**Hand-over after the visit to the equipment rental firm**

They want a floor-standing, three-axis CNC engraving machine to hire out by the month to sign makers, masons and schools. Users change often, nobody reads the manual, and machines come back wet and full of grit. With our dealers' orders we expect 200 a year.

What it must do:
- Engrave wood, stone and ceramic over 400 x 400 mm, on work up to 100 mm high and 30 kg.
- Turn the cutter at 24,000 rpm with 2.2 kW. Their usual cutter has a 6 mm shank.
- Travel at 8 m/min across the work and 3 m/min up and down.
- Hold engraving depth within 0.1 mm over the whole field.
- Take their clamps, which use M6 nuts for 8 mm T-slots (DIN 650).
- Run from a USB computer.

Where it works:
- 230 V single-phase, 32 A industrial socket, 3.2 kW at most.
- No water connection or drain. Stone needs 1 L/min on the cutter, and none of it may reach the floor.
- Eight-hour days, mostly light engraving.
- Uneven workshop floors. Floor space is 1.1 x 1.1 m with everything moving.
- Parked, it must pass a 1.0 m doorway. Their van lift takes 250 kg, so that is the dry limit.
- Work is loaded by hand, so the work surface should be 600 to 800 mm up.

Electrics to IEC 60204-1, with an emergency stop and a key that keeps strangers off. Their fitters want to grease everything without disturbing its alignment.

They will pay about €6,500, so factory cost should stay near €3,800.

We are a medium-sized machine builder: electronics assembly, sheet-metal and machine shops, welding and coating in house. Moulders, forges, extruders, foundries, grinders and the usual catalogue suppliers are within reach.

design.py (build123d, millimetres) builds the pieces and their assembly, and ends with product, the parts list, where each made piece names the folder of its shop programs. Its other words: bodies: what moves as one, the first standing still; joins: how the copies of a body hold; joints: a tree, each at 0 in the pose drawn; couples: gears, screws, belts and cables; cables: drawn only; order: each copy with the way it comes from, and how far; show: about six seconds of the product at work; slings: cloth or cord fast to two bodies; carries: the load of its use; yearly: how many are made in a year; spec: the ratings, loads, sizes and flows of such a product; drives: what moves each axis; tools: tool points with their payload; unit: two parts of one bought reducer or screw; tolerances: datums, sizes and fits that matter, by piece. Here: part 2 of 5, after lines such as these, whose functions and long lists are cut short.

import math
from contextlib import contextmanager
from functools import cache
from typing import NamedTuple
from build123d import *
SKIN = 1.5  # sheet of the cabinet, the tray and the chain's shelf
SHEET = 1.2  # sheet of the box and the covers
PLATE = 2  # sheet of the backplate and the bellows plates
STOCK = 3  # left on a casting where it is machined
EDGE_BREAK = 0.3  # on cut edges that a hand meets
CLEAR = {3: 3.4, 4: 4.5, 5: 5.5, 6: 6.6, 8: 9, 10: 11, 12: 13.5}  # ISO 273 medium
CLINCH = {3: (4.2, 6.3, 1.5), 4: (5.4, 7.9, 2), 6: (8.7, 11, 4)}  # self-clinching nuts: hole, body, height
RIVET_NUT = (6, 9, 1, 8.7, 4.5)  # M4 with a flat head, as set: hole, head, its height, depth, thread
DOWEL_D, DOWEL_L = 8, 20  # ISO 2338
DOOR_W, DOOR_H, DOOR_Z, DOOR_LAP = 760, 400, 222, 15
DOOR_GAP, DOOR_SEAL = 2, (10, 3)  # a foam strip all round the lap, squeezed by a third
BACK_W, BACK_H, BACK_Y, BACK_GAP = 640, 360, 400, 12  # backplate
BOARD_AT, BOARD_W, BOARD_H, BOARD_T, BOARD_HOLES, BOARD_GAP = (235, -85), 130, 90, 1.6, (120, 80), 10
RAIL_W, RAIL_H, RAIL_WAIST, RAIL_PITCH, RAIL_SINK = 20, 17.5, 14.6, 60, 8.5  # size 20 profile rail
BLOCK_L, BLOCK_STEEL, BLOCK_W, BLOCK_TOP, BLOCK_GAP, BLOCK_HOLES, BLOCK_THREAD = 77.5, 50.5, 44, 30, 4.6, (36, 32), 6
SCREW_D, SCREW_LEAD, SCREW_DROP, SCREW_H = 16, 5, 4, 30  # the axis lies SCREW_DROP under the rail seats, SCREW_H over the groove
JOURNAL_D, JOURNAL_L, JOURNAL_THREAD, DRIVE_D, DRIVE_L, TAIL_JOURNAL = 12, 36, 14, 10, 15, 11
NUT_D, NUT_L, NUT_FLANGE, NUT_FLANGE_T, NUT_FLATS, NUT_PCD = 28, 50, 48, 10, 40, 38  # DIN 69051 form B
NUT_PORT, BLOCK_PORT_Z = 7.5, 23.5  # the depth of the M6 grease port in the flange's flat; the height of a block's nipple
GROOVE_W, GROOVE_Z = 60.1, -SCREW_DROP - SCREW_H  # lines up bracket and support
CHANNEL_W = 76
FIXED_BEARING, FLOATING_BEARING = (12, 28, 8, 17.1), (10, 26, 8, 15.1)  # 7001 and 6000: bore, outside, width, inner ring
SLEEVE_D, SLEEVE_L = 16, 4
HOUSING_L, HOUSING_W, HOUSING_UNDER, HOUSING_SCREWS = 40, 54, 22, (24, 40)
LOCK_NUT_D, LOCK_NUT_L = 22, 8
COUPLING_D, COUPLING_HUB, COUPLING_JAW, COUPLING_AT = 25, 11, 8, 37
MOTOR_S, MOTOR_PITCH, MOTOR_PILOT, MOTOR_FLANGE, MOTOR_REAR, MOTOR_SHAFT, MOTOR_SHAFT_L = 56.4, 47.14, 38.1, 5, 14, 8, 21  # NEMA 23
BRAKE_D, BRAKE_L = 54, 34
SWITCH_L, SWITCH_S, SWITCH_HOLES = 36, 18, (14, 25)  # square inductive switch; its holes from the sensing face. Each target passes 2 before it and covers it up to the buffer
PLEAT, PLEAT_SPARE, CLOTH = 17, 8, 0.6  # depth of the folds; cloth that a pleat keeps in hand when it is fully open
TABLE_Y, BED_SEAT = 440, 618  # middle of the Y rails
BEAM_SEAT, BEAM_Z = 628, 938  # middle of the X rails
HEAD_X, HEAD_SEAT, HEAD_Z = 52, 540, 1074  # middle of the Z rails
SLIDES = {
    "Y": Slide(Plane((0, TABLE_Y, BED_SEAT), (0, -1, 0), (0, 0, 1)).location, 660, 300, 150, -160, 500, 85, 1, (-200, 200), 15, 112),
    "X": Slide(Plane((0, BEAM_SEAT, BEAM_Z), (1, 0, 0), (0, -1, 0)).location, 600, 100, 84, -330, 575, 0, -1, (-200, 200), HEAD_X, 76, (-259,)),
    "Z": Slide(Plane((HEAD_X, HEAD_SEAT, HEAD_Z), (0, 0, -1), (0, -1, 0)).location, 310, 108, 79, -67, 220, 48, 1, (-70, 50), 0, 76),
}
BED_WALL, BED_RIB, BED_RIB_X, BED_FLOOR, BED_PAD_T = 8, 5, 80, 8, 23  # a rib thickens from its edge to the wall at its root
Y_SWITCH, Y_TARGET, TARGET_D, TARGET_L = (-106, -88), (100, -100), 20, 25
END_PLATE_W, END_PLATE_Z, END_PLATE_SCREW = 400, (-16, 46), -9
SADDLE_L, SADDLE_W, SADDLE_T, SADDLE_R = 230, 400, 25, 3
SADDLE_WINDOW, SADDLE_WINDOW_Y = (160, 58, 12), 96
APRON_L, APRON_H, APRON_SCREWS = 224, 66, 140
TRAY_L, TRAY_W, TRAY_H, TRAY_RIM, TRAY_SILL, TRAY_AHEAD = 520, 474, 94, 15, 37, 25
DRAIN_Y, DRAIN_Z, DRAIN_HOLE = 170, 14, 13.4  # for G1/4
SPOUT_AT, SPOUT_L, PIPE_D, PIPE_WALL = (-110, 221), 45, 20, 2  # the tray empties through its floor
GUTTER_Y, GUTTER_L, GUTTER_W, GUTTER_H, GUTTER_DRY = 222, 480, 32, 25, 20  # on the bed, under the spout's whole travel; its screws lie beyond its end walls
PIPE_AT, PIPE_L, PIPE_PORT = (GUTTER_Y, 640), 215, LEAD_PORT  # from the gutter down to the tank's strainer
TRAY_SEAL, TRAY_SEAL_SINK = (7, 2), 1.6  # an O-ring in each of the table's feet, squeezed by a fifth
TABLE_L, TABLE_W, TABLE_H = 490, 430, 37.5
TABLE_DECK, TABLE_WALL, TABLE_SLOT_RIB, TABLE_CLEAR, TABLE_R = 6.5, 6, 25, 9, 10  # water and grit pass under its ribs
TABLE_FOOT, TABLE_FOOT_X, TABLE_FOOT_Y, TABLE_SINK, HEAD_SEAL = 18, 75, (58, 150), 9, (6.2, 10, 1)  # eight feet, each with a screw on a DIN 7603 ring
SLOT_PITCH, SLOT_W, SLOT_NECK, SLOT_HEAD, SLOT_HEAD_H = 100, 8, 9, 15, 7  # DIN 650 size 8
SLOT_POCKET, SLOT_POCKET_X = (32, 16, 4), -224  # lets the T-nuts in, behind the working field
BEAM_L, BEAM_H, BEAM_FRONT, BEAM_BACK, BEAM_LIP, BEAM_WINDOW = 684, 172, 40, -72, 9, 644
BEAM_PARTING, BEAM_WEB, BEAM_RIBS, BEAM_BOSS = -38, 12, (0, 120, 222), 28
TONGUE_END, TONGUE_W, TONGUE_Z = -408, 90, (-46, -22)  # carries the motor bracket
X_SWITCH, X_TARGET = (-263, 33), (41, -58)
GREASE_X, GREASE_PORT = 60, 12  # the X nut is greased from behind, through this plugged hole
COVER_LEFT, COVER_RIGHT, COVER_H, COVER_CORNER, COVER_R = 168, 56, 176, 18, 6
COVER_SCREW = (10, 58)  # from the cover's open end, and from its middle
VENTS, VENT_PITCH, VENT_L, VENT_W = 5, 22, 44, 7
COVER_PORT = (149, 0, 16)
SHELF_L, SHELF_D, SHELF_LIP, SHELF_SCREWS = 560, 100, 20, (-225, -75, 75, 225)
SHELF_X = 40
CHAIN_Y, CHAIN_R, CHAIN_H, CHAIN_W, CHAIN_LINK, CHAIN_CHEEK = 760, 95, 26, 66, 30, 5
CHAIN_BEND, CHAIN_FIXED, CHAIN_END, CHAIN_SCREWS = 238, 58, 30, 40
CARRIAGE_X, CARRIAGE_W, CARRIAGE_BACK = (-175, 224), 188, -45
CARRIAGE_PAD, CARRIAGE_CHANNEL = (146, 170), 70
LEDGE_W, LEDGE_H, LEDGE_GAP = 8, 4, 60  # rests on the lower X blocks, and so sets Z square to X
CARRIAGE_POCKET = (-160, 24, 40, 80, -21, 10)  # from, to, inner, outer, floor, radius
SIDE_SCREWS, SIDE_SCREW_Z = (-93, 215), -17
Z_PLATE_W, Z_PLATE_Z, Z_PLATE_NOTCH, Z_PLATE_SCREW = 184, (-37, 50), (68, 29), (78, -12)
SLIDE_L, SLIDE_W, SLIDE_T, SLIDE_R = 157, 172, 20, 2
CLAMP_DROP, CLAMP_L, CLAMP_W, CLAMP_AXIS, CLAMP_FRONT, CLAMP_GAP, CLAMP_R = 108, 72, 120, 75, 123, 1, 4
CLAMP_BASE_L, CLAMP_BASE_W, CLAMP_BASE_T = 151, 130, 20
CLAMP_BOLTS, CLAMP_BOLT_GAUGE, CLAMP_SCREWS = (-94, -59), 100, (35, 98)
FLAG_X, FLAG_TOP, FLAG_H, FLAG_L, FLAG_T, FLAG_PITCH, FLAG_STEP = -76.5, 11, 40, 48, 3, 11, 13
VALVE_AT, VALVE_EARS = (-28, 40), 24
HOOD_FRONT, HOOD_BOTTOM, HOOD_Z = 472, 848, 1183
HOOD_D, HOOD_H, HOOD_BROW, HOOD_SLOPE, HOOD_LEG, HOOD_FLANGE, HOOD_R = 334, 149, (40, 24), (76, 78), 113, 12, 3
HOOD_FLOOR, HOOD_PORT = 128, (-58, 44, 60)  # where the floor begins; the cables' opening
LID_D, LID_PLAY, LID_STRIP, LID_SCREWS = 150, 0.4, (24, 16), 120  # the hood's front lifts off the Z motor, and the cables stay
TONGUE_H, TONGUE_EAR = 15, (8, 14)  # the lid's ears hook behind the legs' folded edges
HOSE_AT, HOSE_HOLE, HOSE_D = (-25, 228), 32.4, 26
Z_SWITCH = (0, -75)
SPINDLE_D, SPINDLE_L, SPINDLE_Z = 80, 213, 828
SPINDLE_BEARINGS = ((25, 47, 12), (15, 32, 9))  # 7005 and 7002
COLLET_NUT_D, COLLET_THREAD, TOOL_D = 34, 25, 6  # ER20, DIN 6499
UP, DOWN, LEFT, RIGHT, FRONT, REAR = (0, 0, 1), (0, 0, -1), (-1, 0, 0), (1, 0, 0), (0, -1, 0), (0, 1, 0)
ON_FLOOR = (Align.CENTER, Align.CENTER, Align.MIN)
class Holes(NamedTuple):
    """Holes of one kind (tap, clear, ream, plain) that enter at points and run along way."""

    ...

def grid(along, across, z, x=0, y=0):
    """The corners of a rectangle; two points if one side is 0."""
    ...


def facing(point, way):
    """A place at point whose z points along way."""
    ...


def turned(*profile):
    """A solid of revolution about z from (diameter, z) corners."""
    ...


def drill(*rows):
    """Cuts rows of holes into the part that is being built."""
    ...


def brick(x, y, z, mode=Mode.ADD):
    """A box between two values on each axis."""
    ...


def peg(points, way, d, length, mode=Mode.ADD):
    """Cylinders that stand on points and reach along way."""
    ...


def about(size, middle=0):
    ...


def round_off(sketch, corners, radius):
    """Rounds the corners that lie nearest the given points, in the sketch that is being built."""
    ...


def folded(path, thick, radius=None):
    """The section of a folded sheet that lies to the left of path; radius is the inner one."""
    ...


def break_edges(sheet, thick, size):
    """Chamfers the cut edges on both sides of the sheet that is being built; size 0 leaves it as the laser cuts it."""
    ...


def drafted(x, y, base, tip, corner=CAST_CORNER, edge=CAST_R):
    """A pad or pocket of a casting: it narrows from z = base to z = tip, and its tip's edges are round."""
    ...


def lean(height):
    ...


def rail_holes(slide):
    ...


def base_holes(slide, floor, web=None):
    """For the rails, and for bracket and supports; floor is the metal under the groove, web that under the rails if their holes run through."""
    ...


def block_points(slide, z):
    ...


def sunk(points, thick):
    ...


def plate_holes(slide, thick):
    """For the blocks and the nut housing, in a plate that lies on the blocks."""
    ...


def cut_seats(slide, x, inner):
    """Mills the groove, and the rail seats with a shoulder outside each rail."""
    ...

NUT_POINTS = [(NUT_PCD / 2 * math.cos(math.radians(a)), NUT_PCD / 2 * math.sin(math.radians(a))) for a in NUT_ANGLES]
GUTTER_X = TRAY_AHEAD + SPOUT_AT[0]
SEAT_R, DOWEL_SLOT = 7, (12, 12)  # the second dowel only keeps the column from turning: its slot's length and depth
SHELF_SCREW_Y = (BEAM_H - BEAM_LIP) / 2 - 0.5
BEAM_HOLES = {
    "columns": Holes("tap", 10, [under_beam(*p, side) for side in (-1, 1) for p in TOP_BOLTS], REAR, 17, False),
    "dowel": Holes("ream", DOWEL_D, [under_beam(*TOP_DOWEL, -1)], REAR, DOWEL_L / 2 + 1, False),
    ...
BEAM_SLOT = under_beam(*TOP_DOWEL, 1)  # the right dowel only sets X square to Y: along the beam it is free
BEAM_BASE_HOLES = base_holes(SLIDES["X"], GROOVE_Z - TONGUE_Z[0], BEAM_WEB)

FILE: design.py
@cache
def beam_bays():
    """The cored rooms between the ribs; each is shallow behind the screw's channel."""
    inner, back, bays = BEAM_H / 2 - BEAM_LIP, GROOVE_Z - BED_FLOOR, []
    root = CHANNEL_W / 2 + BED_RIB + 0.5
    half = [(root + 5, 1 - BEAM_WEB), (root, -BEAM_WEB - 4), (root - lean(back + BEAM_WEB), back)]
    with BuildSketch(Plane.YZ) as ridge:
        Polygon(*half, *[(-y, z) for y, z in half[::-1]], align=None)
    ribs = sorted({s * x for x in (*BEAM_RIBS, BEAM_L / 2 - BED_RIB / 2) for s in (-1, 1)})
    for a, b in zip(ribs, ribs[1:]):
        x = (a + BED_RIB / 2, b - BED_RIB / 2)
        low = BEAM_BOSS - BEAM_H / 2 if max(-a, b) > BEAM_RIBS[-1] else -inner  # thick over the columns
        with BuildPart() as bay:
            add(drafted(x, (low, inner - 1), BEAM_BACK, -BEAM_WEB))
            extrude(ridge.sketch, amount=BEAM_L, both=True, mode=Mode.SUBTRACT)
        bays.append(bay.part)
    return bays


@cache
def beam_casting():
    """An H section: lips in front that guide the bellows, ribbed bays behind."""
    wide, inner, floor = about(BEAM_H + 2 * STOCK + 2), BEAM_H / 2 - BEAM_LIP, GROOVE_Z + STOCK
    with BuildPart() as beam:
        for tip in (BEAM_FRONT, BEAM_BACK):
            add(drafted(about(BEAM_L + 4), wide, BEAM_PARTING, tip, corner=4, edge=0))
        for tip in TONGUE_Z:
            add(drafted((TONGUE_END, -BEAM_L / 2 + 10), about(TONGUE_W), BEAM_PARTING, tip, edge=0))
        add(drafted(about(BEAM_WINDOW + 2), about(2 * inner + 2), BEAM_FRONT, STOCK, corner=4.5), mode=Mode.SUBTRACT)
        add(beam_bays(), mode=Mode.SUBTRACT)
        add(drafted((TONGUE_END - 20, BEAM_L), about(CHANNEL_W + 2), BEAM_FRONT, floor), mode=Mode.SUBTRACT)
    return beam.part


BEAM_SEAT_L = SLIDES["X"].rail + 24


@cache
def make_beam():
    slide = SLIDES["X"]
    with BuildPart() as beam:
        add(beam_casting())
        for s in (-1, 1):
            brick(about(BEAM_L + 20), (s * BEAM_H / 2, s * BEAM_H), (BEAM_BACK, BEAM_FRONT), Mode.SUBTRACT)
        brick((TONGUE_END - 5, BEAM_L), about(GROOVE_W), (GROOVE_Z, GROOVE_Z + 2 * STOCK), Mode.SUBTRACT)
        with BuildSketch():  # rail seats, with a shoulder outside each rail
            RectangleRounded(BEAM_SEAT_L, slide.gauge + RAIL_W, 9)
        extrude(amount=2 * STOCK, mode=Mode.SUBTRACT)
        with BuildSketch(Plane.XZ.offset(BEAM_H / 2)), Locations(BEAM_SLOT[::2]):
            SlotOverall(DOWEL_SLOT[0], DOWEL_D)
        extrude(amount=-DOWEL_SLOT[1], mode=Mode.SUBTRACT)
        drill(*BEAM_BASE_HOLES, *BEAM_HOLES.values())
    return beam.part


COVER_DEEP = BEAM_FRONT - BEAM_BACK + 1


def cover_path(length):
    """From the cover's open end at x = 0, round its closed end and back."""
    h, c = COVER_H / 2, COVER_CORNER
    return [(0, -h), (length - c, -h), (length, c - h), (length, h - c), (length - c, h), (0, h)]


def cover_band(length, vents, edge):
    with BuildPart() as band:
        extrude(folded(cover_path(length), SHEET, COVER_R), amount=COVER_DEEP / 2, both=True)
        if vents:
            with BuildSketch(Plane.YZ.offset(length)):
                with GridLocations(VENT_PITCH, 0, vents, 1):
                    SlotOverall(VENT_L, VENT_W, rotation=90)
            extrude(amount=-SHEET, mode=Mode.SUBTRACT)
        break_edges(band, SHEET, edge)
    return band.part


def cover_face(length, holes, edge):
    with BuildPart() as face:
        with BuildSketch() as flat:
            Polygon(*cover_path(length), align=None)
            round_off(flat, cover_path(length)[1:-1], COVER_R + SHEET)
            for x, y, d in holes:
                with Locations((x, y)):
                    Circle(d / 2, mode=Mode.SUBTRACT)
        extrude(amount=SHEET)
        break_edges(face, SHEET, edge)
    return face.part


COVER_HOLES = [(COVER_SCREW[0], y, CLEAR[5]) for y in about(2 * COVER_SCREW[1])]


@cache
def make_motor_cover_band(edge=EDGE_BREAK):
    return cover_band(COVER_LEFT, VENTS, edge)


@cache
def make_motor_cover_front(edge=EDGE_BREAK):
    return cover_face(COVER_LEFT, COVER_HOLES, edge)


@cache
def make_motor_cover_back(edge=EDGE_BREAK):
    return cover_face(COVER_LEFT, [COVER_PORT], edge)


@cache
def make_end_cover_band(edge=EDGE_BREAK):
    return cover_band(COVER_RIGHT, 0, edge)


@cache
def make_end_cover_front(edge=EDGE_BREAK):
    return cover_face(COVER_RIGHT, COVER_HOLES, edge)


@cache
def make_end_cover_back(edge=EDGE_BREAK):
    return cover_face(COVER_RIGHT, [], edge)


BEAM_REAR = BEAM_SEAT - BEAM_BACK
CHAIN_TOP = HOOD_Z - CHAIN_H / 2
SHELF_Z = CHAIN_TOP - 2 * CHAIN_R - CHAIN_H / 2 - SKIN
SHELF_H = BEAM_Z + BEAM_H / 2 + 2 - SHELF_Z
SHELF_HOLES = Holes("clear", 4, [(x, SKIN, BEAM_Z + SHELF_SCREW_Y - SHELF_Z) for x in SHELF_SCREWS], FRONT, SKIN)
SHELF_NUTS = Holes("plain", CLINCH[4][0], grid(0, CHAIN_SCREWS, SKIN, CHAIN_FIXED - CHAIN_END / 2 - SHELF_X, CHAIN_Y - BEAM_REAR), DOWN, SKIN)


@cache
def make_chain_shelf(edge=EDGE_BREAK):
    section = folded([(0, SHELF_H), (0, 0), (SHELF_D, 0), (SHELF_D, SHELF_LIP)], SKIN)
    with BuildPart() as shelf:
        extrude(Plane.YZ * section, amount=SHELF_L / 2, both=True)
        drill(SHELF_HOLES, SHELF_NUTS)
        break_edges(shelf, SKIN, edge)
    return shelf.part


# ================================================================ saddle, tray and table, x toward the front
TABLE_FEET = [(x, s * y) for x in about(2 * TABLE_FOOT_X) for y in TABLE_FOOT_Y for s in (-1, 1)]  # on both sides of each slot
SADDLE_HOLES = plate_holes(SLIDES["Y"], SADDLE_T)
SADDLE_TAPPED = {
    "table": Holes("tap", 6, [(TRAY_AHEAD + x, y, SADDLE_T) for x, y in TABLE_FEET], DOWN, 17, False),
    "target": Holes("tap", 8, [(*Y_TARGET, 0)], UP, 14, False),
    "left": Holes("tap", 4, grid(APRON_SCREWS, 0, SADDLE_T / 2, y=-SADDLE_W / 2), REAR, 9, False),
    "right": Holes("tap", 4, grid(APRON_SCREWS, 0, SADDLE_T / 2, y=SADDLE_W / 2), FRONT, 9, False),
}


@cache
def make_saddle():
    with BuildPart() as saddle:
        with BuildSketch():
            RectangleRounded(SADDLE_L, SADDLE_W, SADDLE_R)
            with GridLocations(0, 2 * SADDLE_WINDOW_Y, 1, 2):
                RectangleRounded(*SADDLE_WINDOW, mode=Mode.SUBTRACT)
        extrude(amount=SADDLE_T)
        drill(*SADDLE_HOLES, *SADDLE_TAPPED.values())
    return saddle.part


APRON_HOLES = Holes("clear", 4, grid(APRON_SCREWS, 0, SHEET), DOWN, SHEET)


@cache
def make_saddle_apron(edge=EDGE_BREAK):
    """Closes the gap between the two bellows."""
    with BuildPart() as apron:
        with BuildSketch():
            with Locations((0, 9)):
                RectangleRounded(APRON_L, APRON_H, 3, align=(Align.CENTER, Align.MAX))
        extrude(amount=SHEET)
        drill(APRON_HOLES)
        break_edges(apron, SHEET, edge)
    return apron.part


@cache
def make_tray(edge=EDGE_BREAK):
    w = TRAY_W / 2
    section = folded([(TRAY_RIM - w, TRAY_H), (-w, TRAY_H), (-w, 0), (w, 0), (w, TRAY_H), (w - TRAY_RIM, TRAY_H)], SKIN)
    with BuildPart() as tray:
        extrude(Plane.YZ * section, amount=TRAY_L / 2 - SKIN, both=True)
        drill(Holes("clear", 6, [(x, y, SKIN) for x, y in TABLE_FEET], DOWN, SKIN))
        peg([(*SPOUT_AT, 0)], UP, PIPE_D - 2 * PIPE_WALL, SKIN, Mode.SUBTRACT)
        break_edges(tray, SKIN, edge)
    return tray.part


def tray_end(edge, cock):
    with BuildPart() as end:
        with BuildSketch():
            RectangleRounded(TRAY_W, TRAY_H, 2 * SKIN, align=(Align.CENTER, Align.MIN))
            with Locations((0, TRAY_SILL)):
                RectangleRounded(TRAY_W - 2 * TRAY_RIM, TRAY_H, 2, align=(Align.CENTER, Align.MIN), mode=Mode.SUBTRACT)
            if cock:
                with Locations((DRAIN_Y, DRAIN_Z)):
                    Circle(DRAIN_HOLE / 2, mode=Mode.SUBTRACT)
        extrude(amount=SKIN)
        break_edges(end, SKIN, edge)
    return end.part


@cache
def make_tray_end(edge=EDGE_BREAK):
    return tray_end(edge, cock=True)


@cache
def make_tray_rear_end(edge=EDGE_BREAK):
    return tray_end(edge, cock=False)


def pipe(length):
    """A sawn round tube along z, about its middle."""
    with BuildPart() as bar:
        Cylinder(PIPE_D / 2, length)
        Hole(PIPE_D / 2 - PIPE_WALL)
    return bar.part


@cache
def make_tray_spout():
    return pipe(SPOUT_L)


@cache
def make_down_pipe():
    return pipe(PIPE_L)


GUTTER_OUTLET = TABLE_Y - PIPE_AT[1] - GUTTER_X
GUTTER_HOLES = Holes("clear", 4, grid(GUTTER_L - GUTTER_DRY, 0, SKIN), DOWN, SKIN)


@cache
def make_gutter(edge=EDGE_BREAK):
    w = GUTTER_W / 2
    with BuildPart() as gutter:
        extrude(Plane.YZ * folded([(-w, GUTTER_H), (-w, 0), (w, 0), (w, GUTTER_H)], SKIN), amount=GUTTER_L / 2, both=True)
        peg([(GUTTER_OUTLET, 0, 0)], UP, PIPE_D - 2 * PIPE_WALL, SKIN, Mode.SUBTRACT)
        drill(GUTTER_HOLES)
        break_edges(gutter, SKIN, edge)
    return gutter.part


@cache
def make_gutter_end():
    with BuildPart() as end:
        with BuildSketch() as flat:
            Rectangle(GUTTER_W - 2 * SKIN - 0.2, GUTTER_H - SKIN, align=(Align.CENTER, Align.MIN))
            fillet(flat.vertices().group_by(Axis.Y)[0], SKIN)
        extrude(amount=SKIN)
    return end.part


SLOTS_Y = (-SLOT_PITCH, 0, SLOT_PITCH)
SLOT_FLOOR = TABLE_H - SLOT_NECK - SLOT_HEAD_H
TABLE_HOLES = Holes("clear", 6, [(x, y, TABLE_H) for x, y in TABLE_FEET], DOWN, TABLE_H / 2, sink=TABLE_SINK)
TABLE_SEAL_HOLES = Holes("clear", 6, [(x, y, 0) for x, y in TABLE_FEET], UP, TABLE_H / 2, sink=TRAY_SEAL_SINK)
_along = [TABLE_WALL - TABLE_L / 2, *about(TABLE_FOOT, -TABLE_FOOT_X), *about(TABLE_FOOT, TABLE_FOOT_X), TABLE_L / 2 - TABLE_WALL]
_across = [TABLE_WALL - TABLE_W / 2, *[side for y in SLOTS_Y for side in about(TABLE_SLOT_RIB, y)], TABLE_W / 2 - TABLE_WALL]
TABLE_BAYS = [(x, y) for x in zip(_along[::2], _along[1::2]) for y in zip(_across[::2], _across[1::2])]


@cache
def make_table():
    """A deck with a rim, a heavy rib under each slot, and two cross ribs that carry the feet."""
    long = about(TABLE_L)
    with BuildPart() as table:
        with BuildSketch(Plane.XY.offset(TABLE_CLEAR)):
            RectangleRounded(TABLE_L, TABLE_W, SADDLE_R)
        extrude(amount=TABLE_H - TABLE_CLEAR)
        with BuildSketch(Plane.XY.offset(TABLE_CLEAR)):
            for x, y in TABLE_BAYS:
                with Locations((sum(x) / 2, sum(y) / 2)):
                    RectangleRounded(x[1] - x[0], y[1] - y[0], TABLE_R)
        extrude(amount=TABLE_H - TABLE_DECK - TABLE_CLEAR, mode=Mode.SUBTRACT)
        with Locations(*TABLE_FEET):
            Box(TABLE_FOOT, TABLE_FOOT, TABLE_CLEAR, align=ON_FLOOR)
        for y in SLOTS_Y:
            brick(long, about(SLOT_W, y), (SLOT_FLOOR, TABLE_H), Mode.SUBTRACT)
            brick(long, about(SLOT_HEAD, y), (SLOT_FLOOR, SLOT_FLOOR + SLOT_HEAD_H), Mode.SUBTRACT)
        with BuildSketch(Plane.XY.offset(SLOT_FLOOR)), Locations(*[(SLOT_POCKET_X, y) for y in SLOTS_Y]):
            RectangleRounded(*SLOT_POCKET)
        extrude(amount=TABLE_H - SLOT_FLOOR, mode=Mode.SUBTRACT)
        drill(TABLE_HOLES, TABLE_SEAL_HOLES)
        underside = table.faces().filter_by(Plane.XY).filter_by_position(Axis.Z, TABLE_CLEAR - 0.1, TABLE_CLEAR + 0.1).sort_by(SortBy.AREA)[-1]
        chamfer(table.edges().group_by(Axis.Z)[-1] + underside.outer_wire().edges(), EDGE_BREAK)
    return table.part


# ================================================================ carriage, Z slide and clamp, x downward
PAD_Z = HEAD_SEAT - (BEAM_SEAT - BLOCK_TOP)  # the carriage's face on the X blocks
PAD_AT = HEAD_Z - BEAM_Z
LEDGE_X = PAD_AT + (SLIDES["X"].gauge - BLOCK_W) / 2
X_POINTS = [(PAD_AT - y, x) for x, y, _ in block_points(SLIDES["X"], 0)]
CARRIAGE_SCREWS = [
    sunk([(x, y, GROOVE_Z) for x, y in X_POINTS if abs(y) < GROOVE_W / 2], GROOVE_Z - PAD_Z),
    sunk([(x, y, STOCK) for x, y in X_POINTS if abs(y) > GROOVE_W / 2], STOCK - PAD_Z),
    sunk(grid(*HOUSING_SCREWS[::-1], GROOVE_Z, PAD_AT), GROOVE_Z - PAD_Z),
]
CARRIAGE_TAPPED = {
    "target": Holes("tap", 8, [(*X_TARGET, CARRIAGE_BACK)], UP, 14, False),
    "left": Holes("tap", 4, [(x, -CARRIAGE_W / 2, SIDE_SCREW_Z) for x in SIDE_SCREWS], REAR, 8, False),
    "right": Holes("tap", 4, [(x, CARRIAGE_W / 2, SIDE_SCREW_Z) for x in SIDE_SCREWS], FRONT, 8, False),
    "top": Holes("tap", 4, grid(0, 2 * Z_PLATE_SCREW[0], Z_PLATE_SCREW[1], CARRIAGE_X[0]), RIGHT, 8, False),
    "bottom": Holes("tap", 4, grid(0, 2 * Z_PLATE_SCREW[0], Z_PLATE_SCREW[1], CARRIAGE_X[1]), LEFT, 8, False),
}
_rails, _mounts = base_holes(SLIDES["Z"], GROOVE_Z - CARRIAGE_BACK)
CARRIAGE_BASE_HOLES = [_rails, _mounts._replace(points=[p for p in _mounts.points if p[0] < 0]),
                       _mounts._replace(points=[p for p in _mounts.points if p[0] > 0], depth=12, through=False)]  # blind over the pad


@cache
def make_carriage():
    x0, x1, inner, outer, floor, radius = CARRIAGE_POCKET
    with BuildPart() as carriage:
        brick(CARRIAGE_X, about(CARRIAGE_W), (CARRIAGE_BACK, STOCK))
        brick(about(CARRIAGE_PAD[0], PAD_AT), about(CARRIAGE_PAD[1]), (PAD_Z, CARRIAGE_BACK))  # reaches in between the beam's lips
        for s in (-1, 1):
            brick((LEDGE_X - LEDGE_W, LEDGE_X), (s * LEDGE_GAP / 2, s * CARRIAGE_PAD[1] / 2), (PAD_Z - LEDGE_H, PAD_Z))
        brick(CARRIAGE_X, about(CARRIAGE_CHANNEL), (GROOVE_Z + STOCK, STOCK), Mode.SUBTRACT)
        cut_seats(SLIDES["Z"], CARRIAGE_X, CARRIAGE_CHANNEL / 2)
        with BuildSketch(Plane.XY.offset(floor)):
            with Locations(*[((x0 + x1) / 2, s * (inner + outer) / 2) for s in (-1, 1)]):
                RectangleRounded(x1 - x0, outer - inner, radius)
        extrude(amount=CARRIAGE_BACK - floor, mode=Mode.SUBTRACT)
        drill(*CARRIAGE_BASE_HOLES, *CARRIAGE_SCREWS, *CARRIAGE_TAPPED.values())
    return carriage.part


Z_PLATE_HOLES = Holes("clear", 4, grid(2 * Z_PLATE_SCREW[0], 0, PLATE, y=Z_PLATE_SCREW[1]), DOWN, PLATE)


def z_plate(notch):
    with BuildPart() as plate:
        with BuildSketch():
            with Locations((0, sum(Z_PLATE_Z) / 2)):
                RectangleRounded(Z_PLATE_W, Z_PLATE_Z[1] - Z_PLATE_Z[0], 2)
            if notch:
                with Locations((0, Z_PLATE_NOTCH[1])):
                    RectangleRounded(Z_PLATE_NOTCH[0], Z_PLATE_W, 3, align=(Align.CENTER, Align.MAX), mode=Mode.SUBTRACT)
        extrude(amount=PLATE)
        drill(Z_PLATE_HOLES)
    return plate.part


@cache
def make_z_bellows_plate():
    """The upper one; its notch clears the motor."""
    return z_plate(notch=True)


@cache
def make_z_bottom_plate():
    """Shuts the screw's channel against the cut."""
    return z_plate(notch=False)


SLIDE_HOLES = plate_holes(SLIDES["Z"], SLIDE_T)
SLIDE_TAPPED = Holes("tap", 8, [(CLAMP_DROP + x, y, SLIDE_T) for x in CLAMP_BOLTS for y in about(CLAMP_BOLT_GAUGE)], DOWN, SLIDE_T)


@cache
def make_z_slide():
    with BuildPart() as slide:
        with BuildSketch():
            RectangleRounded(SLIDE_L, SLIDE_W, SLIDE_R)
        extrude(amount=SLIDE_T)
        drill(*SLIDE_HOLES, SLIDE_TAPPED)
    return slide.part


CLAMP_X = (CLAMP_L / 2 - CLAMP_BASE_L, CLAMP_L / 2)
CLAMP_SPLIT = about(CLAMP_GAP, CLAMP_AXIS)
CLAMP_HOLES = {
    "slide": Holes("clear", 8, [(x, y, CLAMP_BASE_T) for x in CLAMP_BOLTS for y in about(CLAMP_BOLT_GAUGE)], DOWN, CLAMP_BASE_T, sink=9),
    "cap": Holes("tap", 6, grid(*CLAMP_SCREWS, CLAMP_SPLIT[0]), DOWN, 16, False),
    "flag": Holes("tap", 4, grid(FLAG_PITCH, 0, CLAMP_BASE_T / 2 - 1, FLAG_X, -CLAMP_BASE_W / 2), REAR, 8, False),
    "valve": Holes("tap", 4, [(VALVE_AT[0], CLAMP_W / 2, z) for z in about(VALVE_EARS, VALVE_AT[1])], FRONT, 8, False),
}
CLAMP_CAP_HOLES = Holes("clear", 6, grid(*CLAMP_SCREWS, CLAMP_FRONT - CLAMP_AXIS), DOWN, CLAMP_FRONT - CLAMP_SPLIT[1], sink=7)


@cache
def make_clamp_body():
    with BuildPart() as clamp:
        brick(CLAMP_X, about(CLAMP_BASE_W), (0, CLAMP_BASE_T))
        brick(about(CLAMP_L), about(CLAMP_W), (CLAMP_BASE_T, CLAMP_SPLIT[0]))
        peg([(-CLAMP_L / 2, 0, CLAMP_AXIS)], RIGHT, SPINDLE_D, CLAMP_L, Mode.SUBTRACT)
        drill(*CLAMP_HOLES.values())
    return clamp.part


@cache
def clamp_cap_section():
    with BuildSketch() as section:
        with Locations((0, CLAMP_GAP / 2)):
            Rectangle(CLAMP_W, CLAMP_FRONT - CLAMP_SPLIT[1], align=(Align.CENTER, Align.MIN))
        fillet(section.vertices().group_by(Axis.Y)[-1], CLAMP_R)
        Circle(SPINDLE_D / 2, mode=Mode.SUBTRACT)
    return section.sketch


@cache
def make_clamp_cap():
    with BuildPart() as cap:
        extrude(Plane.YZ * clamp_cap_section(), amount=CLAMP_L / 2, both=True)
        drill(CLAMP_CAP_HOLES)
    return cap.part


FLAG_HOLES = Holes("clear", 4, [(x, -FLAG_T, CLAMP_BASE_T / 2 - 1) for x in about(FLAG_PITCH)], REAR, FLAG_T)


@cache
def make_z_flag():
    """The step in its upper edge trips the switch 2.5 below the top of the travel."""
    section = folded([(0, 2), (0, CLAMP_BASE_T + FLAG_T), (-FLAG_L, CLAMP_BASE_T + FLAG_T)], FLAG_T)
    with BuildPart() as flag:
        extrude(Plane.YZ.offset(-FLAG_TOP) * section, amount=FLAG_H)
        with BuildSketch(), Locations((FLAG_STEP - FLAG_TOP, -FLAG_L / 2)):
            RectangleRounded(FLAG_H, FLAG_L, 2 * FLAG_T, align=(Align.MAX, Align.MAX))
        extrude(amount=CLAMP_BASE_T + FLAG_T, mode=Mode.SUBTRACT)
        drill(FLAG_HOLES)
    return flag.part


# ================================================================ head cover: the origin is the middle of the hood's lower front edge
ROOF_PATH = [(HOOD_D, 0), (HOOD_D, HOOD_H - HOOD_SLOPE[1]), (HOOD_D - HOOD_SLOPE[0], HOOD_H), (HOOD_BROW[0], HOOD_H), (0, HOOD_H - HOOD_BROW[1]), (0, 0)]
HOOD_SCREWS = [(HEAD_SEAT - SIDE_SCREW_Z - HOOD_FRONT, HEAD_Z - x - HOOD_Z) for x in SIDE_SCREWS]
Z_SWITCH_NUTS = [(Z_SWITCH[0] + y, Z_SWITCH[1]) for y in SWITCH_HOLES]


@cache
def make_head_roof(edge=EDGE_BREAK):
    with BuildPart() as roof:
        extrude(Plane.YZ * folded([*ROOF_PATH[:3], (LID_D, HOOD_H)], SHEET, HOOD_R), amount=CARRIAGE_W / 2, both=True)
        peg([(*HOSE_AT, HOOD_H)], DOWN, HOSE_HOLE, SHEET, Mode.SUBTRACT)
        break_edges(roof, SHEET, edge)
    return roof.part


LID_HOLES = Holes("clear", 4, grid(LID_SCREWS, 0, HOOD_H, y=LID_D - LID_STRIP[0] / 2), DOWN, SHEET)
LID_NUTS = Holes("plain", CLINCH[4][0], grid(LID_SCREWS, 0, 0, y=-LID_STRIP[0] / 2), UP, SHEET)


@cache
def make_head_lid(edge=EDGE_BREAK):
    with BuildPart() as lid:
        extrude(Plane.YZ * folded([(LID_D - LID_PLAY, HOOD_H), *ROOF_PATH[3:]], SHEET, HOOD_R), amount=CARRIAGE_W / 2 - LID_PLAY, both=True)
        drill(LID_HOLES)
        break_edges(lid, SHEET, edge)
    return lid.part


@cache
def make_lid_strip():
    """Lies under the roof's front edge, which is at y = 0, and carries the lid."""
    with BuildPart() as strip:
        with BuildSketch(), Locations((0, -LID_STRIP[0])):
            RectangleRounded(CARRIAGE_W - 2, sum(LID_STRIP), 2, align=(Align.CENTER, Align.MIN))
        extrude(amount=SHEET)
        drill(LID_NUTS)
    return strip.part


@cache
def make_lid_tongue():
    wide, (ear, drop) = CARRIAGE_W - 4, TONGUE_EAR
    with BuildPart() as tongue:
        with BuildSketch():
            with Locations((0, -drop)):
                RectangleRounded(wide, TONGUE_H + drop, 2, align=(Align.CENTER, Align.MIN))
            RectangleRounded(wide - 2 * ear, 2 * drop, 2, align=(Align.CENTER, Align.MAX), mode=Mode.SUBTRACT)
        extrude(amount=SHEET)
    return tongue.part


def head_side(edge, nuts=()):
    """The left side, outside x = 0: the hood's cheek and the leg below it, whose front edge is folded in."""
    foot, bend, relief = HOOD_BOTTOM - HOOD_Z, 2 * SHEET, 2
    outline = [*ROOF_PATH, (bend + 2, 0), (bend + 2, -relief), (bend, -relief), (bend, foot), (HOOD_LEG, foot), (HOOD_LEG, 0)]
    flange = folded([(-SHEET, bend + 1), (-SHEET, 0), (HOOD_FLANGE - SHEET, 0)], SHEET)
    with BuildPart() as side:
        with BuildSketch(Plane.YZ) as flat:
            Polygon(*outline, align=None)
            round_off(flat, ROOF_PATH[1:-1], HOOD_R + SHEET)
            round_off(flat, outline[-2:], 2)
            with Locations(*HOOD_SCREWS):
                Circle(CLEAR[4] / 2, mode=Mode.SUBTRACT)
            for nut in nuts:
                with Locations(nut):
                    Circle(CLINCH[3][0] / 2, mode=Mode.SUBTRACT)
        extrude(amount=-SHEET)
        extrude(Plane.XY.offset(foot) * flange, amount=-foot - relief)
        break_edges(side, SHEET, edge)
    return side.part


@cache
def make_head_left_side(edge=EDGE_BREAK):
    return head_side(edge, Z_SWITCH_NUTS)


@cache
def make_head_right_side(edge=EDGE_BREAK):
    with BuildPart() as side:
        add(head_side(edge))
        mirror(about=Plane.YZ, mode=Mode.REPLACE)
    return side.part


HOOD_NUTS = Holes("plain", CLINCH[4][0], grid(0, CHAIN_SCREWS, 0, CHAIN_FIXED - CHAIN_END / 2 - HEAD_X, CHAIN_Y - HOOD_FRONT - HOOD_FLOOR), UP, PLATE)


@cache
def make_head_floor():
    """Closes the hood's overhang and carries the chain's moving end."""
    with BuildPart() as floor:
        with BuildSketch():
            Rectangle(CARRIAGE_W, HOOD_D - HOOD_FLOOR - SHEET, align=(Align.CENTER, Align.MIN))
            with Locations((HOOD_PORT[0], CHAIN_Y - HOOD_FRONT - HOOD_FLOOR)):
                RectangleRounded(*HOOD_PORT[1:], 6, mode=Mode.SUBTRACT)
        extrude(amount=PLATE)
        drill(HOOD_NUTS)
    return floor.part


# ================================================================ bought: fasteners
HEADS = {3: (5.5, 2.5), 4: (7, 3), 5: (8.5, 4), 6: (10, 5), 8: (13, 6), 10: (16, 8), 12: (18, 10)}  # ISO 4762: head, key
BUTTON_HEAD = (7.6, 2.2, 2.5)  # ISO 7380 M4: head, height, key
SPACERS = {6: (10, BACK_GAP, 6), 3: (5.5, BOARD_GAP, 6)}  # hexagon standoffs: across flats, height, stud


def hexagon(flats, z, height, mode=Mode.ADD):
    with BuildSketch(Plane.XY.offset(z)) as section:
        RegularPolygon(flats / 2, 6, major_radius=False)
    extrude(Plane.XY.offset(z) * section.sketch_local, amount=height, mode=mode)


@cache
def make_cap_screw(d, length):
    (head, key), tip = HEADS[d], min(0.12 * d, 0.6)
    with BuildPart() as screw:
        add(turned((0, -length), (d - 2 * tip, -length), (d, tip - length), (d, 0), (head, 0), (head, 0.9 * d), (head - 0.2 * d, d), (0, d)))
        hexagon(key, d, -0.55 * d, Mode.SUBTRACT)
    return screw.part


@cache
def make_button_screw(length):
    head, high, key = BUTTON_HEAD
    with BuildPart() as screw:
        add(turned((0, -length), (3.1, -length), (4, 0.5 - length), (4, 0), (head, 0), (head, 0.3), (head - 1.5, 1.4), (3.4, high), (0, high)))
        hexagon(key, high, -1.4, Mode.SUBTRACT)
    return screw.part


@cache
def make_dowel():
    with BuildPart() as dowel:
        Cylinder(DOWEL_D / 2, DOWEL_L, align=ON_FLOOR)
        chamfer(dowel.edges().filter_by(GeomType.CIRCLE), 0.8)
    return dowel.part

@cache
def make_clinch_nut(d):
    hole, body, high = CLINCH[d]
    return turned((d, -0.9), (hole, -0.9), (hole, 0), (body, 0), (body, high), (d, high))


@cache
def make_rivet_nut():
    """As set, swollen into its hole; the collar that folds behind the wall is left off."""
    hole, head, high, deep, threaded = RIVET_NUT
    return turned((4, -deep), (hole, -deep), (hole, 0), (head, 0), (head, high), (4.7, high), (4.7, threaded - deep), (4, threaded - deep))


STUD_L, STUD_FLANGE, STUD_FLANGE_T = 10, 5.5, 1  # ISO 13918 PT M4
STUD_WASHER = (6.4, 12, 1.6)  # lies round the flange and carries the tag


@cache
def make_earth_stud():
    return turned((0, 0), (STUD_FLANGE, 0), (STUD_FLANGE, STUD_FLANGE_T), (4, STUD_FLANGE_T), (4, STUD_L - 0.4), (3.2, STUD_L), (0, STUD_L))


@cache
def make_ring(inside, outside, long):
    return turned((inside, 0), (outside, 0), (outside, long), (inside, long))


@cache
def make_tray_seal():
    inside, cord = TRAY_SEAL
    with BuildPart() as seal:
        Torus((inside + cord) / 2, cord / 2)
    return seal.part


@cache
def make_standoff(d):
    flats, high, stud = SPACERS[d]
    with BuildPart() as post:
        hexagon(flats, 0, high)
        peg([(0, 0, 0)], DOWN, d, stud)
        peg([(0, 0, high)], DOWN, d, high - 2, Mode.SUBTRACT)
    return post.part


@cache
def make_nut(d, flats, high):
    with BuildPart() as nut:
        hexagon(flats, 0, high)
        Hole(d / 2)
    return nut.part


@cache
def make_grommet(hole, inside, panel, push_in=False):
    """The push-in kind has a tapered lower lip, and goes in from above."""
    rim, lip = hole + 3, 3
    nose, barb = (hole - 1, hole + 1.6) if push_in else (hole + 1, rim)
    return turned((inside, -lip), (nose, -lip), (barb, -1), (barb, 0), (hole, 0), (hole, panel), (rim, panel), (rim, panel + 1), (hole + 1, panel + lip), (inside, panel + lip))


@cache
def make_grease_plug():
    return turned((0, -5), (GREASE_PORT - 1, -5), (GREASE_PORT + 0.4, -4), (GREASE_PORT + 0.4, 0), (GREASE_PORT + 5, 0), (GREASE_PORT + 5, 2), (0, 2))


M12_NUT = (18, 10.8)  # ISO 4032
LEVELLER_M = 12  # thread diameter, M
LEVELLER_PITCH = 1.75  # thread pitch
LEVELLER_STUD = 50  # length of thread above the hexagon
LEVELLER_D = 50  # base diameter
LEVELLER_H = 28  # height from the floor to the hexagon's top
LEVELLER_RIM = 4.0  # height of the base's rim
LEVELLER_AF = 17  # hexagon for the spanner, across flats
LEVELLER_HEX = 7  # height of the hexagon
LEVELLER_BALL = 16  # ball diameter
LEVELLER_PAD = 0  # thickness of the rubber pad under the base, 0 for none


def make_leveller_stud():
    ball = LEVELLER_PAD + 3 + LEVELLER_BALL / 2 - LEVELLER_H
    with BuildPart() as stud:
        Cylinder(LEVELLER_M / 2, LEVELLER_STUD, align=(Align.CENTER, Align.CENTER, Align.MIN))
        chamfer(stud.edges().sort_by(Axis.Z)[-1], LEVELLER_PITCH * 0.6)
        with BuildSketch():
            RegularPolygon(LEVELLER_AF / 2, 6, major_radius=False)
        extrude(amount=-LEVELLER_HEX)
        with Locations((0, 0, ball)):
            Sphere(LEVELLER_BALL / 2)
            Cylinder(LEVELLER_BALL * 0.29, -LEVELLER_HEX - ball, align=(Align.CENTER, Align.CENTER, Align.MIN))
    return stud.part


def make_leveller_base():
    floor = -LEVELLER_H
    ball = floor + LEVELLER_PAD + 3 + LEVELLER_BALL / 2
    top = ball + LEVELLER_BALL * 0.24  # the socket closes over the ball and holds it
    with BuildPart() as base:
        with BuildSketch(Plane.XZ):
            with BuildLine():
                Polyline((0, floor + LEVELLER_PAD), (LEVELLER_D / 2, floor + LEVELLER_PAD), (LEVELLER_D / 2, floor + LEVELLER_PAD + LEVELLER_RIM), (LEVELLER_BALL * 0.85, top - LEVELLER_BALL * 0.2), (LEVELLER_BALL * 0.72, top), (0, top), close=True)
            make_face()
        revolve(axis=Axis.Z)
        fillet(base.edges().filter_by(GeomType.CIRCLE).group_by(SortBy.RADIUS)[-1].sort_by(Axis.Z)[-1], LEVELLER_RIM * 0.4)
        if LEVELLER_PAD:  # the rubber pad, set in a little from the rim
            with Locations((0, 0, floor)):
                Cylinder(LEVELLER_D / 2 - 1, LEVELLER_PAD, align=(Align.CENTER, Align.CENTER, Align.MIN))
        with Locations((0, 0, ball)):
            Sphere(LEVELLER_BALL / 2 + 0.1, mode=Mode.SUBTRACT)
    return base.part


@cache
def make_door_seal():
    wide, thick = DOOR_SEAL
    with BuildPart() as seal:
        with BuildSketch():
            RectangleRounded(DOOR_W - DOOR_LAP + wide, DOOR_H - DOOR_LAP + wide, 3)
            Rectangle(DOOR_W - DOOR_LAP - wide, DOOR_H - DOOR_LAP - wide, mode=Mode.SUBTRACT)
        extrude(amount=-thick)
    return seal.part


@cache
def make_gland(d, inside):
    with BuildPart() as gland:
        add(turned((inside, -10), (d, -10), (d, 0), (d + 3, 0), (d + 3, 14), (inside + 4, 19), (inside, 19)))
        hexagon(d + 4, 0, 4)
        Hole(inside / 2)
    return gland.part


# ================================================================ bought: guides and drives
def rail_section(play):
    w, n, h = RAIL_W / 2 + play, RAIL_WAIST / 2 + play, RAIL_H
    half = [(w, -play), (w, h * 0.45), (n, h * 0.58), (n, h * 0.68), (w, h * 0.8), (w, h - 1 + play), (w - 1, h + play)]
    with BuildSketch() as section:
        Polygon(*half, *[(-x, y) for x, y in half[::-1]], align=None)
    return Plane.YZ * section.sketch


@cache
def make_rail(axis):
    with BuildPart() as rail:
        extrude(rail_section(0), amount=SLIDES[axis].rail / 2, both=True)
        with Locations(*[(x, 0, RAIL_H) for x in rail_holes(SLIDES[axis])]):
            CounterBoreHole(3, 4.75, RAIL_SINK)
    return rail.part


NIPPLE_THREAD = 5.5


@cache
def make_flush_nipple():
    """DIN 3405 A: a funnel for a pointed nozzle."""
    with BuildPart() as nipple:
        hexagon(7, 0, 3)
        peg([(0, 0, 0)], DOWN, 6, NIPPLE_THREAD)
        add(turned((0, 1), (2, 1), (5.5, 3), (0, 3)), mode=Mode.SUBTRACT)
    return nipple.part


@cache
def make_angled_nipple():
    """DIN 71412 C: its head points along x."""
    head = turned((0, 0), (6, 0), (6, 4.5), (4.9, 5.9), (4.9, 7.3), (6.5, 8.3), (6.5, 9.4), (3.2, 12), (0, 12))
    with BuildPart() as nipple:
        with BuildSketch():
            RegularPolygon(4.5, 6, major_radius=False, rotation=30)
        extrude(amount=12.5)
        peg([(0, 0, 0)], DOWN, 6, NIPPLE_THREAD)
        with Locations(facing((0, 0, 8), RIGHT)):
            add(head)
    return nipple.part


@cache
def make_block():
    """Its grease nipple looks along x."""
    nipple = make_flush_nipple()
    with BuildPart() as block:
        brick(about(BLOCK_STEEL), about(BLOCK_W), (BLOCK_GAP, BLOCK_TOP))
        chamfer(block.edges().filter_by(Axis.X).group_by(Axis.Z)[-1], 0.6)
        brick(about(BLOCK_L), about(BLOCK_W - 1.5), (BLOCK_GAP, BLOCK_TOP - 1.3))  # end caps with their wipers
        with Locations(facing((BLOCK_L / 2, 0, BLOCK_PORT_Z), RIGHT)):
            add(nipple)
        extrude(rail_section(0.05), amount=BLOCK_L, both=True, mode=Mode.SUBTRACT)
        peg(grid(*BLOCK_HOLES, BLOCK_TOP), DOWN, 5, BLOCK_THREAD, Mode.SUBTRACT)
    return block.part


@cache
def make_ball_screw(axis):
    n, groove = SLIDES[axis].thread, FLOATING_BEARING[2]
    end, k = -JOURNAL_L - DRIVE_L, FLOATING_BEARING[0]
    return turned((0, end), (DRIVE_D - 1, end), (DRIVE_D, end + 0.5), (DRIVE_D, -JOURNAL_L), (JOURNAL_D - 1, -JOURNAL_L), (JOURNAL_D, 0.5 - JOURNAL_L), (JOURNAL_D, 0),
                  (SCREW_D - 1.6, 0), (SCREW_D, 0.8), (SCREW_D, n - 0.8), (SCREW_D - 1.6, n), (k, n), (k, n + groove), (CIRCLIP_GROOVE, n + groove),
                  (CIRCLIP_GROOVE, n + groove + 1.1), (k, n + groove + 1.1), (k, n + TAIL_JOURNAL - 0.5), (k - 1, n + TAIL_JOURNAL), (0, n + TAIL_JOURNAL))


@cache
def make_ball_nut():
    body = NUT_L - NUT_FLANGE_T
    with BuildPart() as nut:
        add(turned((0, -NUT_FLANGE_T), (NUT_FLANGE, -NUT_FLANGE_T), (NUT_FLANGE, 0), (NUT_D - 0.02, 0), (NUT_D - 0.02, body - 0.8), (NUT_D - 1.6, body), (0, body)))
        Box(2 * NUT_FLANGE, NUT_FLATS, 2 * NUT_L, mode=Mode.INTERSECT)
        Hole(SCREW_D / 2 + 0.2)
        peg([(x, y, 0) for x, y in NUT_POINTS], DOWN, CLEAR[5], NUT_FLANGE_T, Mode.SUBTRACT)
        peg([(0, NUT_FLATS / 2, -NUT_FLANGE_T / 2)], FRONT, 6, NUT_PORT, Mode.SUBTRACT)
    return nut.part


@cache
def make_inner_ring(bearing):
    d, _, wide, ring = bearing
    return turned((d, 0), (ring, 0), (ring, wide), (d, wide))


@cache
def make_outer_ring(bearing):
    _, d, wide, ring = bearing
    return turned((ring + 0.6, 0), (d - 0.6, 0), (d, 0.3), (d, wide - 0.3), (d - 0.6, wide), (ring + 0.6, wide))


@cache
def make_lock_nut():
    with BuildPart() as nut:
        add(turned((JOURNAL_D, 0), (SLEEVE_D + 1, 0), (LOCK_NUT_D, 1.5), (LOCK_NUT_D, LOCK_NUT_L), (JOURNAL_D, LOCK_NUT_L)))
        with PolarLocations(LOCK_NUT_D / 2, 4):
            Box(4, 3, 2 * LOCK_NUT_L, mode=Mode.SUBTRACT)  # for a hook spanner
    return nut.part


def sectors(first, span, count):
    with BuildSketch() as jaws:
        for k in range(count):
            corners = [first + k * 360 / count + span * f for f in (0, 0.5, 1)]
            Polygon((0, 0), *[(COUPLING_D * math.cos(math.radians(a)), COUPLING_D * math.sin(math.radians(a))) for a in corners], align=None)
        Circle(COUPLING_D / 2, mode=Mode.INTERSECT)
        Circle(DRIVE_D / 2 + 1.5, mode=Mode.SUBTRACT)
    return jaws.sketch


@cache
def make_coupling_hub(d):
    """A slit hub with its clamp screw; two jaws stand on z = 0."""
    with BuildPart() as hub:
        peg([(0, 0, 0)], DOWN, COUPLING_D, COUPLING_HUB)
        extrude(sectors(60, 60, 2), amount=COUPLING_JAW - 0.5)
        peg([(0, 0, 0)], DOWN, d, COUPLING_HUB, Mode.SUBTRACT)
        brick((0, COUPLING_D), about(1), (-COUPLING_HUB, 0), Mode.SUBTRACT)
        screw = (0.33 * COUPLING_D, 4, -COUPLING_HUB / 2)
        peg([screw], REAR, 6, COUPLING_D, Mode.SUBTRACT)
        peg([screw], REAR, 5.5, 3)
        peg([screw], FRONT, 3, 8)
    return hub.part


@cache
def make_coupling_spider():
    with BuildPart() as spider:
        extrude(sectors(30, 30, 4), amount=COUPLING_JAW)
        Cylinder(DRIVE_D / 2 + 1.5, COUPLING_JAW, align=ON_FLOOR)
        Hole(DRIVE_D / 2 + 0.25)
    return spider.part


def motor_section(relieved):
    with BuildSketch() as section:
        Rectangle(MOTOR_S, MOTOR_S)
        chamfer(section.vertices(), 4 if not relieved else 2)
        with GridLocations(MOTOR_PITCH, MOTOR_PITCH, 2, 2):
            Circle(4.8 if relieved else 2.55, mode=Mode.SUBTRACT)
        if relieved:  # room for the screws' heads
            with GridLocations(MOTOR_PITCH + 8, MOTOR_PITCH + 8, 2, 2):
                Rectangle(12, 12, mode=Mode.SUBTRACT)
    return section.sketch


ROTOR_D, MOTOR_LEAD, MOTOR_PLUG = 38, 10, 14


def plugged(x, z, wide):
    """A keyed socket that looks along x, with its plug latched in it."""
    brick((x - 2, x + MOTOR_PLUG - 5), about(11), about(wide + 2, z))
    brick((x, x + MOTOR_PLUG), about(8), about(wide, z))
    brick((x + 3, x + MOTOR_PLUG), (4, 7), about(4, z))


@cache
def make_motor_flange():
    with BuildPart() as flange:
        extrude(motor_section(False), amount=-MOTOR_FLANGE)
        Cylinder(MOTOR_PILOT / 2, 1.6, align=ON_FLOOR)
        Hole(MOTOR_SHAFT / 2 + 0.05)
    return flange.part


@cache
def make_motor_stator(length):
    with BuildPart() as stator:
        extrude(Plane.XY.offset(-MOTOR_FLANGE) * motor_section(True), amount=MOTOR_FLANGE - length)
        peg([(0, 0, -MOTOR_FLANGE)], DOWN, ROTOR_D + 0.6, length - MOTOR_FLANGE - MOTOR_REAR, Mode.SUBTRACT)
        peg([(0, 0, 0)], DOWN, MOTOR_SHAFT + 0.1, length - 4, Mode.SUBTRACT)
        plugged(MOTOR_S / 2, MOTOR_LEAD - length, 16)
    return stator.part


@cache
def make_motor_rotor(length):
    with BuildPart() as rotor:
        peg([(0, 0, MOTOR_SHAFT_L)], DOWN, MOTOR_SHAFT, MOTOR_SHAFT_L + length - 5)
        chamfer(rotor.edges().sort_by(Axis.Z)[-1], 0.5)
        brick(about(MOTOR_SHAFT), (MOTOR_SHAFT / 2 - 0.5, MOTOR_SHAFT), (MOTOR_SHAFT_L - 15, MOTOR_SHAFT_L), Mode.SUBTRACT)
        peg([(0, 0, -MOTOR_FLANGE - 1)], DOWN, ROTOR_D, length - MOTOR_FLANGE - MOTOR_REAR - 2)
    return rotor.part


@cache
def make_motor_brake():
    with BuildPart() as brake:
        peg([(0, 0, 0)], DOWN, BRAKE_D, BRAKE_L)
        chamfer(brake.edges().sort_by(Axis.Z)[0], 2)
        plugged(BRAKE_D / 2, -BRAKE_L / 2, 8)
    return brake.part


@cache
def make_home_switch():
    with BuildPart() as switch:
        brick((-SWITCH_L, 0), about(SWITCH_S), (0, SWITCH_S))
        chamfer(switch.edges().filter_by(Axis.X).group_by(Axis.Z)[-1], 1)
        peg([(-x, 0, 0) for x in SWITCH_HOLES], UP, CLEAR[3], SWITCH_S, Mode.SUBTRACT)
        peg([(-SWITCH_L, 0, SWITCH_S / 2)], LEFT, 8, SOCKET_L)
    return switch.part


SOCKET_L, SWITCH_PLUG, ANGLED_PLUG = 6, 24, (12, 18)  # IEC 61076-2-104: M8, three poles, keyed


@cache
def make_switch_plug():
    return turned((8, 0), (10, 0), (10, 16), (6, SWITCH_PLUG), (0, SWITCH_PLUG), (0, SOCKET_L), (8, SOCKET_L))


@cache
def make_angled_switch_plug():
    high, reach = ANGLED_PLUG
    with BuildPart() as plug:
        peg([(0, 0, 0)], UP, 10, high + 4)
        peg([(0, 0, high)], LEFT, 7, reach)
        peg([(0, 0, 0)], UP, 8, SOCKET_L, Mode.SUBTRACT)
    return plug.part


# ================================================================ bought: bellows and chain
BELLOWS_END = 1
X_BELLOWS_W, X_BELLOWS_Z = BEAM_H - 2 * BEAM_LIP - 4, RAIL_H + 2
Y_ARCH, Z_ARCH = (END_PLATE_W, *END_PLATE_Z), (SLIDE_W, STOCK + 2, BLOCK_TOP + SLIDE_T - 2)  # width, foot and top


def folds(length, pleats):
    return [(BELLOWS_END + (length - 2 * BELLOWS_END) * k / (2 * pleats), k % 2) for k in range(2 * pleats + 1)]


@cache
def make_flat_bellows(length, width, pleats):
    """Pleated cloth between two end strips, from x = 0."""
    line = [(x, PLEAT * high) for x, high in folds(length, pleats)]
    with BuildPart() as bellows:
        with BuildSketch(Plane.XZ):
            Polygon(*line, *[(x, z + 2 * CLOTH) for x, z in line[::-1]], align=None)
            with Locations((0, 0), (length - BELLOWS_END, 0)):
                Rectangle(BELLOWS_END, PLEAT + 2 * CLOTH, align=(Align.MIN, Align.MIN))
        extrude(amount=width / 2, both=True)
    return bellows.part


def arch(size, x, outer, inner):
    wide, low, high = size
    side = lambda inset: [(wide / 2 - inset, low), (wide / 2 - inset, high - inset), (inset - wide / 2, high - inset), (inset - wide / 2, low)]
    with BuildSketch() as section:
        Polygon(*side(outer), *side(inner)[::-1], align=None)
    return Plane.YZ.offset(x) * section.sketch


@cache
def make_arched_bellows(length, size, pleats):
    """Pleated over the rails and down both sides, between two end frames, from x = 0."""
    deep = PLEAT - CLOTH
    with BuildPart() as bellows:
        loft([arch(size, x, deep * (1 - high), deep * (1 - high) + 2 * CLOTH) for x, high in folds(length, pleats)], ruled=True)
        for x in (0, length - BELLOWS_END):
            extrude(arch(size, x, 0, deep + 2 * CLOTH), amount=BELLOWS_END, dir=RIGHT)
    return bellows.part


CHAIN_START = CHAIN_FIXED - CHAIN_END - CHAIN_BEND
CHAIN_BAR = 3


@cache
def make_cable_chain():
    """The origin is the middle of its bend; both runs reach toward -x."""
    run = [CHAIN_START + CHAIN_END / 2 + k * CHAIN_LINK for k in range(int(-CHAIN_START // CHAIN_LINK))]
    steps = round(math.pi * CHAIN_R / CHAIN_LINK)
    bend = [(CHAIN_R * math.sin(math.pi * (k + 0.5) / steps), -CHAIN_R * math.cos(math.pi * (k + 0.5) / steps)) for k in range(steps)]
    pins = [*[(x, -CHAIN_R) for x in run], *bend, *[(x, CHAIN_R) for x in run[::-1]]]
    links = [Location(((a[0] + b[0]) / 2, (a[1] + b[1]) / 2), math.degrees(math.atan2(b[1] - a[1], b[0] - a[0]))) for a, b in zip(pins, pins[1:])]
    inner, high = CHAIN_W / 2 - CHAIN_CHEEK, CHAIN_H - 1
    with BuildPart() as chain:
        for first, thick, size in ((0, CHAIN_CHEEK - 1, high), (1, CHAIN_CHEEK - 2.5, high - 1)):  # outer and inner cheeks
            with BuildSketch(Plane.XZ.offset(inner)), Locations(*links[first::2]):
                SlotCenterToCenter(CHAIN_LINK - 0.5, size)
            extrude(amount=thick)
        peg([(x, -inner - 1, z) for x, z in pins], FRONT, 8, CHAIN_CHEEK - 1)
        mirror(about=Plane.XZ)
        with BuildSketch(Plane.XZ), Locations(*links), GridLocations(0, high - CHAIN_BAR - 2, 1, 2):
            Rectangle(12, CHAIN_BAR)
        extrude(amount=inner + 1, both=True)
        for s in (-1, 1):  # end brackets
            face = s * (CHAIN_R + CHAIN_H / 2)
            brick((CHAIN_START, CHAIN_START + CHAIN_END - 7), about(CHAIN_W - 3), (face, face - s * CHAIN_BAR))
            peg(grid(0, CHAIN_SCREWS, face, CHAIN_START + CHAIN_END / 2), (0, 0, -s), CLEAR[4], CHAIN_BAR, Mode.SUBTRACT)
    return chain.part


# ================================================================ bought: spindle and coolant
STATOR_D, STATOR_BORE, STATOR_Z, FRONT_BEARING_Z, REAR_BEARING_Z = 66, 35, (50, 160), 2, 174
PLUG_TOP, WATER_X, WATER_TOP = SPINDLE_L + 52, 27, SPINDLE_L + 28
NOSE_END, COLLET_SEAT = -40, (20, 14, 22)  # ER20: 8 degrees a side
COLLET_NUT_TOP, SHAFT_FLATS, SHAFT_FLATS_Z = NOSE_END + 14, 21, (-21, -9)


@cache
def make_spindle_housing():
    (_, front, wide), (_, rear, thin) = SPINDLE_BEARINGS
    pair, d, top = FRONT_BEARING_Z + 2 * wide, SPINDLE_D, SPINDLE_L
    with BuildPart() as housing:
        add(turned((26, -6), (56, -6), (60, 0), (d - 6, 0), (d, 3), (d, top - 34), (d - 1, top - 33.5), (d, top - 33), (d, top - 2), (d - 4, top), (0, top), (0, REAR_BEARING_Z + thin + 2),
                   (rear - 4, REAR_BEARING_Z + thin + 2), (rear - 4, REAR_BEARING_Z + thin), (rear, REAR_BEARING_Z + thin), (rear, REAR_BEARING_Z - 2), (STATOR_D, REAR_BEARING_Z - 2),
                   (STATOR_D, pair + 8), (front - 7, pair + 8), (front - 7, pair), (front, pair), (front, FRONT_BEARING_Z), (26, FRONT_BEARING_Z)))
        add(turned((0, top), (22, top), (22, top + 6), (16, top + 6), (16, top + 12), (20, top + 12), (20, top + 26), (17, top + 28), (14, PLUG_TOP), (0, PLUG_TOP)))  # four-pin plug
        with Locations(*grid(2 * WATER_X, 0, top)):
            add(turned((0, 0), (14, 0), (14, 6), (10, 6), (10, 14), (13, 14), (13, WATER_TOP - top), (0, WATER_TOP - top)))  # for 8 mm water tubes
    return housing.part


@cache
def make_spindle_stator():
    return turned((STATOR_BORE, STATOR_Z[0]), (STATOR_D, STATOR_Z[0]), (STATOR_D, STATOR_Z[1]), (STATOR_BORE, STATOR_Z[1]))


@cache
def make_spindle_bearings(size, count):
    d, outside, wide = size
    with BuildPart() as bearings, Locations(*[(0, 0, k * wide) for k in range(count)]):
        add(turned((d + 0.05, 0), (outside - 1, 0), (outside, 0.5), (outside, wide - 0.5), (outside - 1, wide), (d + 0.05, wide)))
    return bearings.part


@cache
def make_spindle_shaft():
    (front, _, wide), (rear, _, thin) = SPINDLE_BEARINGS
    pair, (mouth, small, deep), rotor = FRONT_BEARING_Z + 2 * wide + 0.1, COLLET_SEAT, STATOR_BORE - 0.8
    with BuildPart() as shaft:
        add(turned((mouth, NOSE_END), (front, NOSE_END), (front, pair), (front + 5, pair), (front + 5, STATOR_Z[0] + 5), (rotor, STATOR_Z[0] + 5), (rotor, STATOR_Z[1] - 5),
                   (rear + 5, STATOR_Z[1] - 5), (rear + 5, REAR_BEARING_Z - 0.1), (rear, REAR_BEARING_Z - 0.1), (rear, REAR_BEARING_Z + thin), (0, REAR_BEARING_Z + thin),
                   (0, NOSE_END + deep + 4), (small, NOSE_END + deep + 4), (small, NOSE_END + deep)))
        for s in (-1, 1):  # for the spanner that holds it while the nut is turned
            brick((s * SHAFT_FLATS / 2, s * front), about(front), SHAFT_FLATS_Z, Mode.SUBTRACT)
    return shaft.part


@cache
def make_collet():
    (mouth, small, deep), grip = COLLET_SEAT, TOOL_D - 0.04  # the nut draws its jaws onto the shank
    with BuildPart() as collet:
        add(turned((grip, NOSE_END - 5), (16, NOSE_END - 5), (mouth, NOSE_END - 1), (mouth, NOSE_END), (small, NOSE_END + deep), (grip, NOSE_END + deep)))
        with Locations((0, 0, NOSE_END - 5)), PolarLocations(0, 2, angular_range=180):
            Box(mouth + 1, 0.5, deep, align=ON_FLOOR, mode=Mode.SUBTRACT)
    return collet.part
